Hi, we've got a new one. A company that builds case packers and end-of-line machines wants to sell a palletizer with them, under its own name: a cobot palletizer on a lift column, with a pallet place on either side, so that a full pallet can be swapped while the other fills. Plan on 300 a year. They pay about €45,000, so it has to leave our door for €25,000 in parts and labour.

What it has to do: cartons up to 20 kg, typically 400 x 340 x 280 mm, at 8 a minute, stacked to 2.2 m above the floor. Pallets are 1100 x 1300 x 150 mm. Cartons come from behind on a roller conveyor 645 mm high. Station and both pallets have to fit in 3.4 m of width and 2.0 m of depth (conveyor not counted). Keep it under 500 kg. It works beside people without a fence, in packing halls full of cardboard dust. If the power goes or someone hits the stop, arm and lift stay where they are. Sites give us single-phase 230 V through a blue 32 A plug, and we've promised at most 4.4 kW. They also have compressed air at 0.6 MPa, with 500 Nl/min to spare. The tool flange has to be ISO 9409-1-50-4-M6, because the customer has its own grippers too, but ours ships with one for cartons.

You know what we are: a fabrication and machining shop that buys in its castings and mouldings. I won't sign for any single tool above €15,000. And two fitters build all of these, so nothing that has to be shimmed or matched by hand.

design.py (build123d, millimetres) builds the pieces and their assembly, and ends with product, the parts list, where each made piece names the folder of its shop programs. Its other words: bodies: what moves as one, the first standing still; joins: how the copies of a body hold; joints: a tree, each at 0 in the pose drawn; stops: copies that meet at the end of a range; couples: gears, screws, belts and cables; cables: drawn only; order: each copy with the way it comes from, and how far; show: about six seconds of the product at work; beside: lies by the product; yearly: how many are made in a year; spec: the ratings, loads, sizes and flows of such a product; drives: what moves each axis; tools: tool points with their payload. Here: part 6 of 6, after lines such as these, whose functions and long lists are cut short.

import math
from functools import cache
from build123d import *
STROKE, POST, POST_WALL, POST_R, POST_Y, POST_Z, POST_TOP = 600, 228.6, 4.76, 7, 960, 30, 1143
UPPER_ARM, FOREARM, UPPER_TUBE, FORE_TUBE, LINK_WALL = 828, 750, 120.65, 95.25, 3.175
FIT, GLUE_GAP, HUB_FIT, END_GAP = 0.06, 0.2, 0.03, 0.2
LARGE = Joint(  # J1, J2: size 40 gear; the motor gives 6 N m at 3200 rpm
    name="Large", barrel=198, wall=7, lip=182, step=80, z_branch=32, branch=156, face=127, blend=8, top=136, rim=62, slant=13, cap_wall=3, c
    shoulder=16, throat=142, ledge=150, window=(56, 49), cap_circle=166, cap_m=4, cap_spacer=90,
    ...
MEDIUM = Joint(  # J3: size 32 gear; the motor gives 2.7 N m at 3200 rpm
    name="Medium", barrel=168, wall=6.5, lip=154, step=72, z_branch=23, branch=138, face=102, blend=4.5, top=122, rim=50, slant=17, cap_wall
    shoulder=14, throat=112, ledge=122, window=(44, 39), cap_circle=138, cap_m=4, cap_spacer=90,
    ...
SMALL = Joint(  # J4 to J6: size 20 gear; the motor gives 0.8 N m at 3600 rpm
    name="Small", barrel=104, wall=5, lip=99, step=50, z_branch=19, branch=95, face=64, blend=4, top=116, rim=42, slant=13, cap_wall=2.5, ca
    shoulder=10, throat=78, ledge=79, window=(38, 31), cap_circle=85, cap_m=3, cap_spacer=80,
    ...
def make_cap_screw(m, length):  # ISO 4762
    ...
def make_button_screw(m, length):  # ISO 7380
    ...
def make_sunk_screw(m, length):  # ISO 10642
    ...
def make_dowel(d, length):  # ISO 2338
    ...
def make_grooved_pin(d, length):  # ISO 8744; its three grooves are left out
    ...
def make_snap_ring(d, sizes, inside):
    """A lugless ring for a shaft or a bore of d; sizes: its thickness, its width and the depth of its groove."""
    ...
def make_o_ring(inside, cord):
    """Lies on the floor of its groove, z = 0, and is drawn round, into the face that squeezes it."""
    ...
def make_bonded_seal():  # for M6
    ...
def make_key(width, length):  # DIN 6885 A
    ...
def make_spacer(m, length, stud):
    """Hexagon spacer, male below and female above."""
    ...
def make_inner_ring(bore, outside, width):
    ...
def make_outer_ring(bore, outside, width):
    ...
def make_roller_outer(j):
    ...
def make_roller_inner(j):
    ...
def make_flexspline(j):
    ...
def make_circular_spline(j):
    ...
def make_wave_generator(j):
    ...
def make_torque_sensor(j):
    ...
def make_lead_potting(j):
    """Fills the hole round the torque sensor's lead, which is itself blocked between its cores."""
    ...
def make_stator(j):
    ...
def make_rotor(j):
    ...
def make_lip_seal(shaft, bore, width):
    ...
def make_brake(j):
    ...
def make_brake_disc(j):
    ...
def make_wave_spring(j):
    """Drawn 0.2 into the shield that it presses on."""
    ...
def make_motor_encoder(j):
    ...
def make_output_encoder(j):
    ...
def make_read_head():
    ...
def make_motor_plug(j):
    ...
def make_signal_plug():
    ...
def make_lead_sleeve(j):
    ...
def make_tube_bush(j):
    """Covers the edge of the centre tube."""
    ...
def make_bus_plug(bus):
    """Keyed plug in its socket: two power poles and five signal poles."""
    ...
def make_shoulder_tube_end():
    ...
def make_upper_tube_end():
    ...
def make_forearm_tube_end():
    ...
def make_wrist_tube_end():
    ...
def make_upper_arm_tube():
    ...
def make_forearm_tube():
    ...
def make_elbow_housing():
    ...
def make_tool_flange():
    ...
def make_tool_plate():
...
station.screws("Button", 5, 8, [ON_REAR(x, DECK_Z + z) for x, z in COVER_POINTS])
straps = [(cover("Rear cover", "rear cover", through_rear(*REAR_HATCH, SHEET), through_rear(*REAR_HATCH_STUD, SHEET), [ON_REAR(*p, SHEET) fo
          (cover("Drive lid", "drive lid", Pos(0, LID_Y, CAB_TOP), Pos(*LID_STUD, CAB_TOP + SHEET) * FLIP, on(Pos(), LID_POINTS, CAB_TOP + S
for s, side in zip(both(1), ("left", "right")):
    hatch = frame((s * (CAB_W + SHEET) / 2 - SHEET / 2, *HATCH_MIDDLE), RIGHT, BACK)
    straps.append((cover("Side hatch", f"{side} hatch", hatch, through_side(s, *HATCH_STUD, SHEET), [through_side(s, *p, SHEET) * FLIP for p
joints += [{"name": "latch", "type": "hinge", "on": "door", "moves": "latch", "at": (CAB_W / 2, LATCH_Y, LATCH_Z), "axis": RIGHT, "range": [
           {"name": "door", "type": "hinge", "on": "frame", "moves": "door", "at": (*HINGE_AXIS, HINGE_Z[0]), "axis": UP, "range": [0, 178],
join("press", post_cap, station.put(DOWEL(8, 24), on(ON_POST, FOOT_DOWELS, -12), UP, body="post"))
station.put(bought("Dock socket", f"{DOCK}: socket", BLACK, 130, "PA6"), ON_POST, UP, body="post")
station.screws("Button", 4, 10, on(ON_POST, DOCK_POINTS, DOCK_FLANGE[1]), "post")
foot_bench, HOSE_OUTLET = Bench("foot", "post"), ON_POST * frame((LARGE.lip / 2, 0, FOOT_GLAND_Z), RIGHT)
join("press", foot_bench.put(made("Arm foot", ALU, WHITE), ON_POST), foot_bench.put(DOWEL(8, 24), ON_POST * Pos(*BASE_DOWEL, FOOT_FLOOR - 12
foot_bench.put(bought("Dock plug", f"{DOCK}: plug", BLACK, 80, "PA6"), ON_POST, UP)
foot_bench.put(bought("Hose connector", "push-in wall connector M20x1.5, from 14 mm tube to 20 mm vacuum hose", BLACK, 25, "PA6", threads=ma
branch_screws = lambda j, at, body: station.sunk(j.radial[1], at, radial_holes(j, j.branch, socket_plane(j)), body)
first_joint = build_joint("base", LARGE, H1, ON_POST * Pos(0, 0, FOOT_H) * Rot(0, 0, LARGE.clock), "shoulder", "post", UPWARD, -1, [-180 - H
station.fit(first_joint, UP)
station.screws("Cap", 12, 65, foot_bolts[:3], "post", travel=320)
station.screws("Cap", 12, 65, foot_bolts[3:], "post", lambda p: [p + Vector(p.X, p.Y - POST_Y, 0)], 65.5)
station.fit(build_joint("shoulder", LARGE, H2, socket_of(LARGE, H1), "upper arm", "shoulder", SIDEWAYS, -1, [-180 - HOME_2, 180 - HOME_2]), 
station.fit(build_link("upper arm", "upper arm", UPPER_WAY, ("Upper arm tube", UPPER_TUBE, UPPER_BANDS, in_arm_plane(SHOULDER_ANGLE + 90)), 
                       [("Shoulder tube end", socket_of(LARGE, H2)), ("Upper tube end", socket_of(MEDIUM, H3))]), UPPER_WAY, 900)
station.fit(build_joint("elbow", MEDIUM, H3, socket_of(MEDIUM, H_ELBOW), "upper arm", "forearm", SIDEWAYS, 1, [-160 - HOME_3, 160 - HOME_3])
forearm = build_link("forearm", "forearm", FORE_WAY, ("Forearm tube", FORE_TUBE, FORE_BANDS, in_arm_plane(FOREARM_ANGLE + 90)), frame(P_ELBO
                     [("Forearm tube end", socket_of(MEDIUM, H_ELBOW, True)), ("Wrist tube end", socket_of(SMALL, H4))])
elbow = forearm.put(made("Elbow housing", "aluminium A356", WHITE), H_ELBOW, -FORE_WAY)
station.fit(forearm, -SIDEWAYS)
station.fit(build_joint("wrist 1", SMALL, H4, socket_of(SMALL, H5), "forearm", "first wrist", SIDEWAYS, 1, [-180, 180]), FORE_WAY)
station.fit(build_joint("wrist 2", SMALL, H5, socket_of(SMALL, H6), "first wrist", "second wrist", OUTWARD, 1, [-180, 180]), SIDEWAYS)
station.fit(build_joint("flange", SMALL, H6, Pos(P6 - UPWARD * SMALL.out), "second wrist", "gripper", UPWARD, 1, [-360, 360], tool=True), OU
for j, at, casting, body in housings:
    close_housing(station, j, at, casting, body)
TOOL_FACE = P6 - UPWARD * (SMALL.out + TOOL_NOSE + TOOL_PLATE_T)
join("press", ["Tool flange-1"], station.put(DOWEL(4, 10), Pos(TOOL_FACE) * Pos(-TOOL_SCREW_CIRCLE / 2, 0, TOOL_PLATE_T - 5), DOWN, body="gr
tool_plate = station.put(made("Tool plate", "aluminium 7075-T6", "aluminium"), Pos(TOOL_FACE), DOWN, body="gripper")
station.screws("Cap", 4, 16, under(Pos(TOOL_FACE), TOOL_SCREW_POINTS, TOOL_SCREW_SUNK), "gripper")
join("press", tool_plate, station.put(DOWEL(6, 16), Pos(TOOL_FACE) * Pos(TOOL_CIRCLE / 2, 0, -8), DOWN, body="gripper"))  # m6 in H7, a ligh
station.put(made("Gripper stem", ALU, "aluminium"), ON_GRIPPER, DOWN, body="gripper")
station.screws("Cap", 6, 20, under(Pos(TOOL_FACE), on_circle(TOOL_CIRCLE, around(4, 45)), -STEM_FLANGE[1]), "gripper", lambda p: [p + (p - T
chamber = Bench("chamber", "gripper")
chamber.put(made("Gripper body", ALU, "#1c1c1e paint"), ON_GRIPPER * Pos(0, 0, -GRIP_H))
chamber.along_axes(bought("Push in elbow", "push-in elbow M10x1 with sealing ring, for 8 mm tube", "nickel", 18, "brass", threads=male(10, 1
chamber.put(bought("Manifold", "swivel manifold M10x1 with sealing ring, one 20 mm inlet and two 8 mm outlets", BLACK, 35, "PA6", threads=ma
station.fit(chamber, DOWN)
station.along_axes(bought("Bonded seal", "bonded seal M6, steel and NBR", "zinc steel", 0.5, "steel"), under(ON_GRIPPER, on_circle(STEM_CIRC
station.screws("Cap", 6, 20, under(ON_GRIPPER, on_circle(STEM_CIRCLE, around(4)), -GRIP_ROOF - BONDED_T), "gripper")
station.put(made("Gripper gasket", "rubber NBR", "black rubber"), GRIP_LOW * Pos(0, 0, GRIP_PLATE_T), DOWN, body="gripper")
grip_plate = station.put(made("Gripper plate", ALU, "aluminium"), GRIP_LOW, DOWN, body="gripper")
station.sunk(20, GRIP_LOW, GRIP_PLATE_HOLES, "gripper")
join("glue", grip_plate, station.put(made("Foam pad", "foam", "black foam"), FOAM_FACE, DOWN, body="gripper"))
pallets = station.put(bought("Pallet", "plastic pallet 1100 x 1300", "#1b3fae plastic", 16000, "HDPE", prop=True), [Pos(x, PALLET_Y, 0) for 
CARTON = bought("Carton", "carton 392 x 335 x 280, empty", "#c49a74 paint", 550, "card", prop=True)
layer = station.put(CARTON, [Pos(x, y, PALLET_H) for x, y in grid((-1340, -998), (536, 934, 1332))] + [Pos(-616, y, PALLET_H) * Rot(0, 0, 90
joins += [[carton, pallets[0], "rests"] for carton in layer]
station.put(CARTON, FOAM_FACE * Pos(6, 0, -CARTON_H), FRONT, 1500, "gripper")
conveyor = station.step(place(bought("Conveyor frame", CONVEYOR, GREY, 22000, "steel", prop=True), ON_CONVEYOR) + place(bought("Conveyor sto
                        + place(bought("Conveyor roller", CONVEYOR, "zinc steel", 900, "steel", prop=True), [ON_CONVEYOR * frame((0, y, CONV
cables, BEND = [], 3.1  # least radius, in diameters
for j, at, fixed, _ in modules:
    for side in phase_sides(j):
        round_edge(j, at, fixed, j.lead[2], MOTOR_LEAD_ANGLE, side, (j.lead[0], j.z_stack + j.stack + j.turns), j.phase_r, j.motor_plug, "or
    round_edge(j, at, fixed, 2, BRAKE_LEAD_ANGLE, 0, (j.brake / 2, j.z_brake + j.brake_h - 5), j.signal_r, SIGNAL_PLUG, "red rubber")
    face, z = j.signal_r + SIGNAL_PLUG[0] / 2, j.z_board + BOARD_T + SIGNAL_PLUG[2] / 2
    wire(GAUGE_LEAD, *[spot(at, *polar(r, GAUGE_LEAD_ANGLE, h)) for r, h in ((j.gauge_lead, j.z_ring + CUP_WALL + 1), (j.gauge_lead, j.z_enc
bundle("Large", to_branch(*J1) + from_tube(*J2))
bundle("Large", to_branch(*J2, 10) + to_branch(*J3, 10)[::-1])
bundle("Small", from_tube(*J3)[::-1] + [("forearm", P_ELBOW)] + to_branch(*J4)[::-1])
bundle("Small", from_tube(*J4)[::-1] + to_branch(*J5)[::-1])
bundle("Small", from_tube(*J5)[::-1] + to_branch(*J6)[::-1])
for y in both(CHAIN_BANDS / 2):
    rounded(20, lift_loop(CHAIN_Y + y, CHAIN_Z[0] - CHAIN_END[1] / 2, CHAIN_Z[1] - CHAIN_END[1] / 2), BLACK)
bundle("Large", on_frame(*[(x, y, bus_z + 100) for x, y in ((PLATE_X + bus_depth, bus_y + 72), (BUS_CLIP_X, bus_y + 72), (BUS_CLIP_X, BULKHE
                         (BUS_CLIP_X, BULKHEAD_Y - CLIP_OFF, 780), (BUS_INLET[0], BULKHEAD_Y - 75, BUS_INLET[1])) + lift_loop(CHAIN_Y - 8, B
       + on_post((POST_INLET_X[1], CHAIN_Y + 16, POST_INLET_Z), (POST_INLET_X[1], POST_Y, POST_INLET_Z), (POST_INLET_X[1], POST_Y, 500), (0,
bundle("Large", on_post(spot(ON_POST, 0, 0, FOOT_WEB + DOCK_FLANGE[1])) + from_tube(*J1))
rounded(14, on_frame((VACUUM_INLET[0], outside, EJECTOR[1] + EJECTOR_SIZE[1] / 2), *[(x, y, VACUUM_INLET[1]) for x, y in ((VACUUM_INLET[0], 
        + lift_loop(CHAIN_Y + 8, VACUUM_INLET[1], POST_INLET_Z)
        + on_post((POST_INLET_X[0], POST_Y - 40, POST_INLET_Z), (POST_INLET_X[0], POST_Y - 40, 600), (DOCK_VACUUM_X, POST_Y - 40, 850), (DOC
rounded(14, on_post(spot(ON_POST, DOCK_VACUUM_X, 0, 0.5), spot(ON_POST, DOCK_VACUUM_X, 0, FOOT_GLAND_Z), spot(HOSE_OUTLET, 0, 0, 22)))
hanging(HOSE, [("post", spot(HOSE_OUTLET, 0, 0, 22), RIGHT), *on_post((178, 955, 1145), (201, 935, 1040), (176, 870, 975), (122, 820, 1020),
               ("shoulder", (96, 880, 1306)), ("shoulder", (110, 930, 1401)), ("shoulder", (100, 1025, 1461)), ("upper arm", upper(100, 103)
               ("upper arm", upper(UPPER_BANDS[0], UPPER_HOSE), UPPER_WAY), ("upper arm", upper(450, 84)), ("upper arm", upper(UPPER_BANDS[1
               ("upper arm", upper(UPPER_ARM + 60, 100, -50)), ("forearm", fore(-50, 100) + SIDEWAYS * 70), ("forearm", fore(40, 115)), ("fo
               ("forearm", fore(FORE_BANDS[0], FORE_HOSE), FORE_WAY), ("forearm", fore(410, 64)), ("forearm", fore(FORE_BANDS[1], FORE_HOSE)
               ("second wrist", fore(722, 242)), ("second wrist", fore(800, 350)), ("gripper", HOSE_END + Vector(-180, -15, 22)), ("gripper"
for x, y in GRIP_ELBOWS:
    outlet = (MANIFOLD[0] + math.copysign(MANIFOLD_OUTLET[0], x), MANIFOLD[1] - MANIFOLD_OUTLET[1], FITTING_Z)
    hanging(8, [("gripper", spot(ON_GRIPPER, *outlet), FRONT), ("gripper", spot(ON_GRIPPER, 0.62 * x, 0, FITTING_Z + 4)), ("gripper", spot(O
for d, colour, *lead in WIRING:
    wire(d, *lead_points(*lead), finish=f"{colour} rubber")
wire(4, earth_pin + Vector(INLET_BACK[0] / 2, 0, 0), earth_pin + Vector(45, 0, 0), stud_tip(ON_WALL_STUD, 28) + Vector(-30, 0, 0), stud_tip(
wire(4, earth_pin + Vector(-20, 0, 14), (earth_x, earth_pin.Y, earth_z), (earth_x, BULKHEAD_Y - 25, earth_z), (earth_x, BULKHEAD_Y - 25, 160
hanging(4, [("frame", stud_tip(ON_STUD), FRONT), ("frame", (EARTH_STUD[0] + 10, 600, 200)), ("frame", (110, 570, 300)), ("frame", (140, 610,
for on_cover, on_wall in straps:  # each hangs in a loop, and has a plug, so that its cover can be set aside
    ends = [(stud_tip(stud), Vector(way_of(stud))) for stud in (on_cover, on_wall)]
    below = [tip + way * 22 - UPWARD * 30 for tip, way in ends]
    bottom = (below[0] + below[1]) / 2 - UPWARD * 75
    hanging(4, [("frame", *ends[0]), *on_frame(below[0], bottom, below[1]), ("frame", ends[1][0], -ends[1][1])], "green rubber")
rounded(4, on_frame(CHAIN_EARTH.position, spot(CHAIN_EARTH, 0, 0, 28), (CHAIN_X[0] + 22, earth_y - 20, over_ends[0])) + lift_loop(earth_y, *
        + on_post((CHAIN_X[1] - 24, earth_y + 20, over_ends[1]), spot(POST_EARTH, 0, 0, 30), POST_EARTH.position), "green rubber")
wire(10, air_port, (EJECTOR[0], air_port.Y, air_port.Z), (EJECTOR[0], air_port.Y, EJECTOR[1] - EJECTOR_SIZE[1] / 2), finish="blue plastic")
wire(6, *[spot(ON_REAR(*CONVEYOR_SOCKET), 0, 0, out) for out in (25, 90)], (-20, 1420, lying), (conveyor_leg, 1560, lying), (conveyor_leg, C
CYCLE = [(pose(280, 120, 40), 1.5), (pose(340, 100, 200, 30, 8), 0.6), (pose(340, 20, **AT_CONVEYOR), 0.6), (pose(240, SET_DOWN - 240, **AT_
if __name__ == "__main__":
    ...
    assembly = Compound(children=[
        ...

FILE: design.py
        *copies("Large thermal pad", make_large_thermal_pad()),  # Large thermal pad
        *copies("Large drive board", make_large_drive_board()),  # Large drive board
        *copies("Encoder head", make_read_head()),  # Encoder head
        *copies("Large bus plug", make_bus_plug("Large")),  # Large bus plug
        *copies("Large motor plug", make_motor_plug(LARGE)),  # Large motor plug
        *copies("Signal plug", make_signal_plug()),  # Signal plug

        *copies("Cap screw M4x55", make_cap_screw(4, 55)),  # Cap screw M4x55
        *copies("Large tube bush", make_tube_bush(LARGE)),  # Large tube bush
        *copies("Cap screw M8x45", make_cap_screw(8, 45)),  # Cap screw M8x45
        *copies("Cap screw M12x65", make_cap_screw(12, 65)),  # Cap screw M12x65
        places["Large output flange"][0] * make_large_output_flange(),  # Large output flange-1
        *copies("Sunk screw M8x20", make_sunk_screw(8, 20)),  # Sunk screw M8x20
        places["Upper arm tube"][0] * make_upper_arm_tube(),  # Upper arm tube-1
        *copies("Upper arm band", make_band(UPPER_TUBE)),  # Upper arm band
        *copies("Hose holder", make_hose_holder()),  # Hose holder
        places["Shoulder tube end"][0] * make_shoulder_tube_end(),  # Shoulder tube end-1
        *copies("Grooved pin 8x22", make_grooved_pin(8, 22)),  # Grooved pin 8x22
        places["Upper tube end"][0] * make_upper_tube_end(),  # Upper tube end-1
        *copies("Grooved pin 8x16", make_grooved_pin(8, 16)),  # Grooved pin 8x16
        places["Medium motor housing"][0] * make_medium_motor_housing(),  # Medium motor housing-1
        places["Medium stator"][0] * make_stator(MEDIUM),  # Medium stator-1
        places["Medium motor shaft"][0] * make_medium_motor_shaft(),  # Medium motor shaft-1
        places["Medium rotor"][0] * make_rotor(MEDIUM),  # Medium rotor-1
        *copies("Bearing 6807 outer", make_outer_ring(*MEDIUM.bearing)),  # Bearing 6807 outer
        *copies("Bearing 6807 inner", make_inner_ring(*MEDIUM.bearing)),  # Bearing 6807 inner
        places["Medium wave spring"][0] * make_wave_spring(MEDIUM),  # Medium wave spring-1
        places["Medium bearing shield"][0] * make_medium_bearing_shield(),  # Medium bearing shield-1
        *copies("Medium lead sleeve", make_lead_sleeve(MEDIUM)),  # Medium lead sleeve
        places["Medium brake"][0] * make_brake(MEDIUM),  # Medium brake-1
        places["Medium brake disc"][0] * make_brake_disc(MEDIUM),  # Medium brake disc-1
        *copies("Button screw M4x30", make_button_screw(4, 30)),  # Button screw M4x30
        places["Medium motor encoder"][0] * make_motor_encoder(MEDIUM),  # Medium motor encoder-1
        *copies("Medium shaft seal", make_lip_seal(*MEDIUM.shaft_seal)),  # Medium shaft seal
        *copies("Medium shaft snap ring", make_snap_ring(MEDIUM.main[0], MEDIUM.snap, False)),  # Medium shaft snap ring
        *copies("Medium bore snap ring", make_snap_ring(MEDIUM.main[1], MEDIUM.snap, True)),  # Medium bore snap ring
        *copies("Medium flexspline O-ring", make_o_ring(*MEDIUM.o_rings[0])),  # Medium flexspline O-ring
        *copies("Medium spline O-ring", make_o_ring(*MEDIUM.o_rings[1])),  # Medium spline O-ring
        *copies("Medium lead potting", make_lead_potting(MEDIUM)),  # Medium lead potting
        places["Medium roller bearing outer"][0] * make_roller_outer(MEDIUM),  # Medium roller bearing outer-1
        places["Medium flexspline"][0] * make_flexspline(MEDIUM),  # Medium flexspline-1
        places["Medium roller bearing inner"][0] * make_roller_inner(MEDIUM),  # Medium roller bearing inner-1
        places["Medium circular spline"][0] * make_circular_spline(MEDIUM),  # Medium circular spline-1
        places["Medium wave generator"][0] * make_wave_generator(MEDIUM),  # Medium wave generator-1
        places["Medium torque sensor"][0] * make_torque_sensor(MEDIUM),  # Medium torque sensor-1
        places["Medium output flange"][0] * make_medium_output_flange(),  # Medium output flange-1
        places["Medium nose seal"][0] * make_lip_seal(*MEDIUM.nose_seal),  # Medium nose seal-1
        places["Medium centre tube"][0] * make_medium_centre_tube(),  # Medium centre tube-1
        *copies("Cap screw M6x40", make_cap_screw(6, 40)),  # Cap screw M6x40
        places["Medium output encoder"][0] * make_output_encoder(MEDIUM),  # Medium output encoder-1
        places["Bearing 6704 outer"][0] * make_outer_ring(*MEDIUM.tube_bearing),  # Bearing 6704 outer-1
        places["Bearing 6704 inner"][0] * make_inner_ring(*MEDIUM.tube_bearing),  # Bearing 6704 inner-1
        places["Medium housing"][0] * make_medium_housing(),  # Medium housing-1
        *copies("Cap screw M5x45", make_cap_screw(5, 45)),  # Cap screw M5x45
        places["Medium output seal"][0] * make_lip_seal(MEDIUM.flange, MEDIUM.gear + FIT, MEDIUM.seal_w),  # Medium output seal-1
        places["Medium board carrier"][0] * make_medium_board_carrier(),  # Medium board carrier-1
        places["Medium thermal pad"][0] * make_medium_thermal_pad(),  # Medium thermal pad-1
        places["Medium drive board"][0] * make_medium_drive_board(),  # Medium drive board-1
        *copies("Small bus plug", make_bus_plug("Small")),  # Small bus plug
        places["Medium motor plug"][0] * make_motor_plug(MEDIUM),  # Medium motor plug-1
        *copies("Medium tube bush", make_tube_bush(MEDIUM)),  # Medium tube bush
        *copies("Sunk screw M6x20", make_sunk_screw(6, 20)),  # Sunk screw M6x20
        places["Forearm tube"][0] * make_forearm_tube(),  # Forearm tube-1
        *copies("Forearm band", make_band(FORE_TUBE)),  # Forearm band
        places["Forearm tube end"][0] * make_forearm_tube_end(),  # Forearm tube end-1
        *copies("Grooved pin 6x14", make_grooved_pin(6, 14)),  # Grooved pin 6x14
        places["Wrist tube end"][0] * make_wrist_tube_end(),  # Wrist tube end-1
        *copies("Grooved pin 6x10", make_grooved_pin(6, 10)),  # Grooved pin 6x10
        *copies("Dowel 4x10", make_dowel(4, 10)),  # Dowel 4x10
        places["Elbow housing"][0] * make_elbow_housing(),  # Elbow housing-1
        *copies("Small motor housing", make_small_motor_housing()),  # Small motor housing
        *copies("Small stator", make_stator(SMALL)),  # Small stator
        *copies("Small motor shaft", make_small_motor_shaft()),  # Small motor shaft
        *copies("Small rotor", make_rotor(SMALL)),  # Small rotor
        *copies("Bearing 6804 outer", make_outer_ring(*SMALL.bearing)),  # Bearing 6804 outer
        *copies("Bearing 6804 inner", make_inner_ring(*SMALL.bearing)),  # Bearing 6804 inner
        *copies("Small wave spring", make_wave_spring(SMALL)),  # Small wave spring
        *copies("Small bearing shield", make_small_bearing_shield()),  # Small bearing shield
        *copies("Small lead sleeve", make_lead_sleeve(SMALL)),  # Small lead sleeve
        *copies("Cap screw M3x12", make_cap_screw(3, 12)),  # Cap screw M3x12
        *copies("Key 2x6", make_key(2, 6)),  # Key 2x6
        *copies("Small brake", make_brake(SMALL)),  # Small brake
        *copies("Small brake disc", make_brake_disc(SMALL)),  # Small brake disc
        *copies("Button screw M3x25", make_button_screw(3, 25)),  # Button screw M3x25
        *copies("Small motor encoder", make_motor_encoder(SMALL)),  # Small motor encoder
        *copies("Small shaft seal", make_lip_seal(*SMALL.shaft_seal)),  # Small shaft seal
        *copies("Small shaft snap ring", make_snap_ring(SMALL.main[0], SMALL.snap, False)),  # Small shaft snap ring
        *copies("Small bore snap ring", make_snap_ring(SMALL.main[1], SMALL.snap, True)),  # Small bore snap ring
        *copies("Small flexspline O-ring", make_o_ring(*SMALL.o_rings[0])),  # Small flexspline O-ring
        *copies("Small spline O-ring", make_o_ring(*SMALL.o_rings[1])),  # Small spline O-ring
        *copies("Small lead potting", make_lead_potting(SMALL)),  # Small lead potting
        *copies("Bearing 6805 outer", make_outer_ring(*SMALL.main)),  # Bearing 6805 outer
        *copies("Bearing 6805 inner", make_inner_ring(*SMALL.main)),  # Bearing 6805 inner
        *copies("Small roller bearing outer", make_roller_outer(SMALL)),  # Small roller bearing outer
        *copies("Small flexspline", make_flexspline(SMALL)),  # Small flexspline

        *copies("Small roller bearing inner", make_roller_inner(SMALL)),  # Small roller bearing inner
        *copies("Small circular spline", make_circular_spline(SMALL)),  # Small circular spline
        *copies("Small wave generator", make_wave_generator(SMALL)),  # Small wave generator
        *copies("Small torque sensor", make_torque_sensor(SMALL)),  # Small torque sensor
        *copies("Small output flange", make_small_output_flange()),  # Small output flange
        *copies("Small nose seal", make_lip_seal(*SMALL.nose_seal)),  # Small nose seal
        *copies("Small centre tube", make_small_centre_tube()),  # Small centre tube
        *copies("Cap screw M3x25", make_cap_screw(3, 25)),  # Cap screw M3x25
        *copies("Small output encoder", make_output_encoder(SMALL)),  # Small output encoder
        *copies("Bearing 6701 outer", make_outer_ring(*SMALL.tube_bearing)),  # Bearing 6701 outer
        *copies("Bearing 6701 inner", make_inner_ring(*SMALL.tube_bearing)),  # Bearing 6701 inner
        *copies("Small housing", make_small_housing()),  # Small housing
        *copies("Cap screw M3x30", make_cap_screw(3, 30)),  # Cap screw M3x30
        *copies("Small output seal", make_lip_seal(SMALL.flange, SMALL.gear + FIT, SMALL.seal_w)),  # Small output seal
        *copies("Small board carrier", make_small_board_carrier()),  # Small board carrier
        *copies("Small thermal pad", make_small_thermal_pad()),  # Small thermal pad
        *copies("Small drive board", make_small_drive_board()),  # Small drive board
        *copies("Small motor plug", make_motor_plug(SMALL)),  # Small motor plug
        *copies("Cap screw M3x45", make_cap_screw(3, 45)),  # Cap screw M3x45
        *copies("Small tube bush", make_tube_bush(SMALL)),  # Small tube bush
        *copies("Sunk screw M4x20", make_sunk_screw(4, 20)),  # Sunk screw M4x20
        places["Tool flange"][0] * make_tool_flange(),  # Tool flange-1
        places["Tool plate"][0] * make_tool_plate(),  # Tool plate-1
        places["Bus terminator"][0] * make_bus_plug("Small"),  # Bus terminator-1
        *copies("Spacer M4x90", make_spacer(4, 90, 8)),  # Spacer M4x90
        *copies("Large cap gasket", make_large_cap_gasket()),  # Large cap gasket
        *copies("Large cap", make_large_cap()),  # Large cap
        *copies("Button screw M4x8", make_button_screw(4, 8)),  # Button screw M4x8
        *copies("Medium cap gasket", make_medium_cap_gasket()),  # Medium cap gasket
        *copies("Medium cap", make_medium_cap()),  # Medium cap
        *copies("Spacer M3x80", make_spacer(3, 80, 8)),  # Spacer M3x80
        *copies("Small cap gasket", make_small_cap_gasket()),  # Small cap gasket
        *copies("Small cap", make_small_cap()),  # Small cap
        *copies("Button screw M3x8", make_button_screw(3, 8)),  # Button screw M3x8
        places["Dowel 6x16"][0] * make_dowel(6, 16),  # Dowel 6x16-1
        places["Gripper stem"][0] * make_gripper_stem(),  # Gripper stem-1
        places["Gripper body"][0] * make_gripper_body(),  # Gripper body-1
        *copies("Push in elbow", make_push_in_elbow()),  # Push in elbow
        places["Manifold"][0] * make_manifold(),  # Manifold-1
        *copies("Bonded seal", make_bonded_seal()),  # Bonded seal
        places["Gripper gasket"][0] * make_gripper_gasket(),  # Gripper gasket-1
        places["Gripper plate"][0] * make_gripper_plate(),  # Gripper plate-1
        places["Foam pad"][0] * make_foam_pad(),  # Foam pad-1
        *copies("Pallet", make_pallet()),  # Pallet
        *copies("Carton", make_carton()),  # Carton
        places["Conveyor frame"][0] * make_conveyor_frame(),  # Conveyor frame-1
        places["Conveyor stop"][0] * make_conveyor_stop(),  # Conveyor stop-1
        *copies("Conveyor roller", make_conveyor_roller()),  # Conveyor roller
    ])

product = {
    "name": "Cobot palletizer on a lift column",
    "yearly": 300,
    "pieces": pieces,
    "bodies": bodies,
    "joins": joins,
    "joints": joints,
    "couples": couples,
    # Rated is what each motor gives for good through its gear. Stretched out with 20 kg under the gripper, the shoulder holds 677 N m and the elbow 292, both under it.
    # While they turn, their gears bear 586 and 281 N m as a speed-weighted average, which a cycle keeps. The controller keeps the arm clear of cabinet and cartons within the joints' ranges.
    "drives": drives,
    "stops": [{"joint": "lift", "at": z, "between": [bracket[0], buffer]} for z, buffer in zip((0, STROKE), buffers)],
    "tools": [{"on": "Tool plate-1", "at": tuple(TOOL_FACE), "payload_kg": 20}],
    "cables": cables,
    "beside": pallets[1:] + conveyor,
    "order": station.steps,
    "show": [{"move": move, "seconds": seconds} for move, seconds in CYCLE],
    "spec": {
        "grams": 430000,
        "volts": 230, "watts": 4400, "mates": [["Tool plate-1", "PCD 50"]]},
}
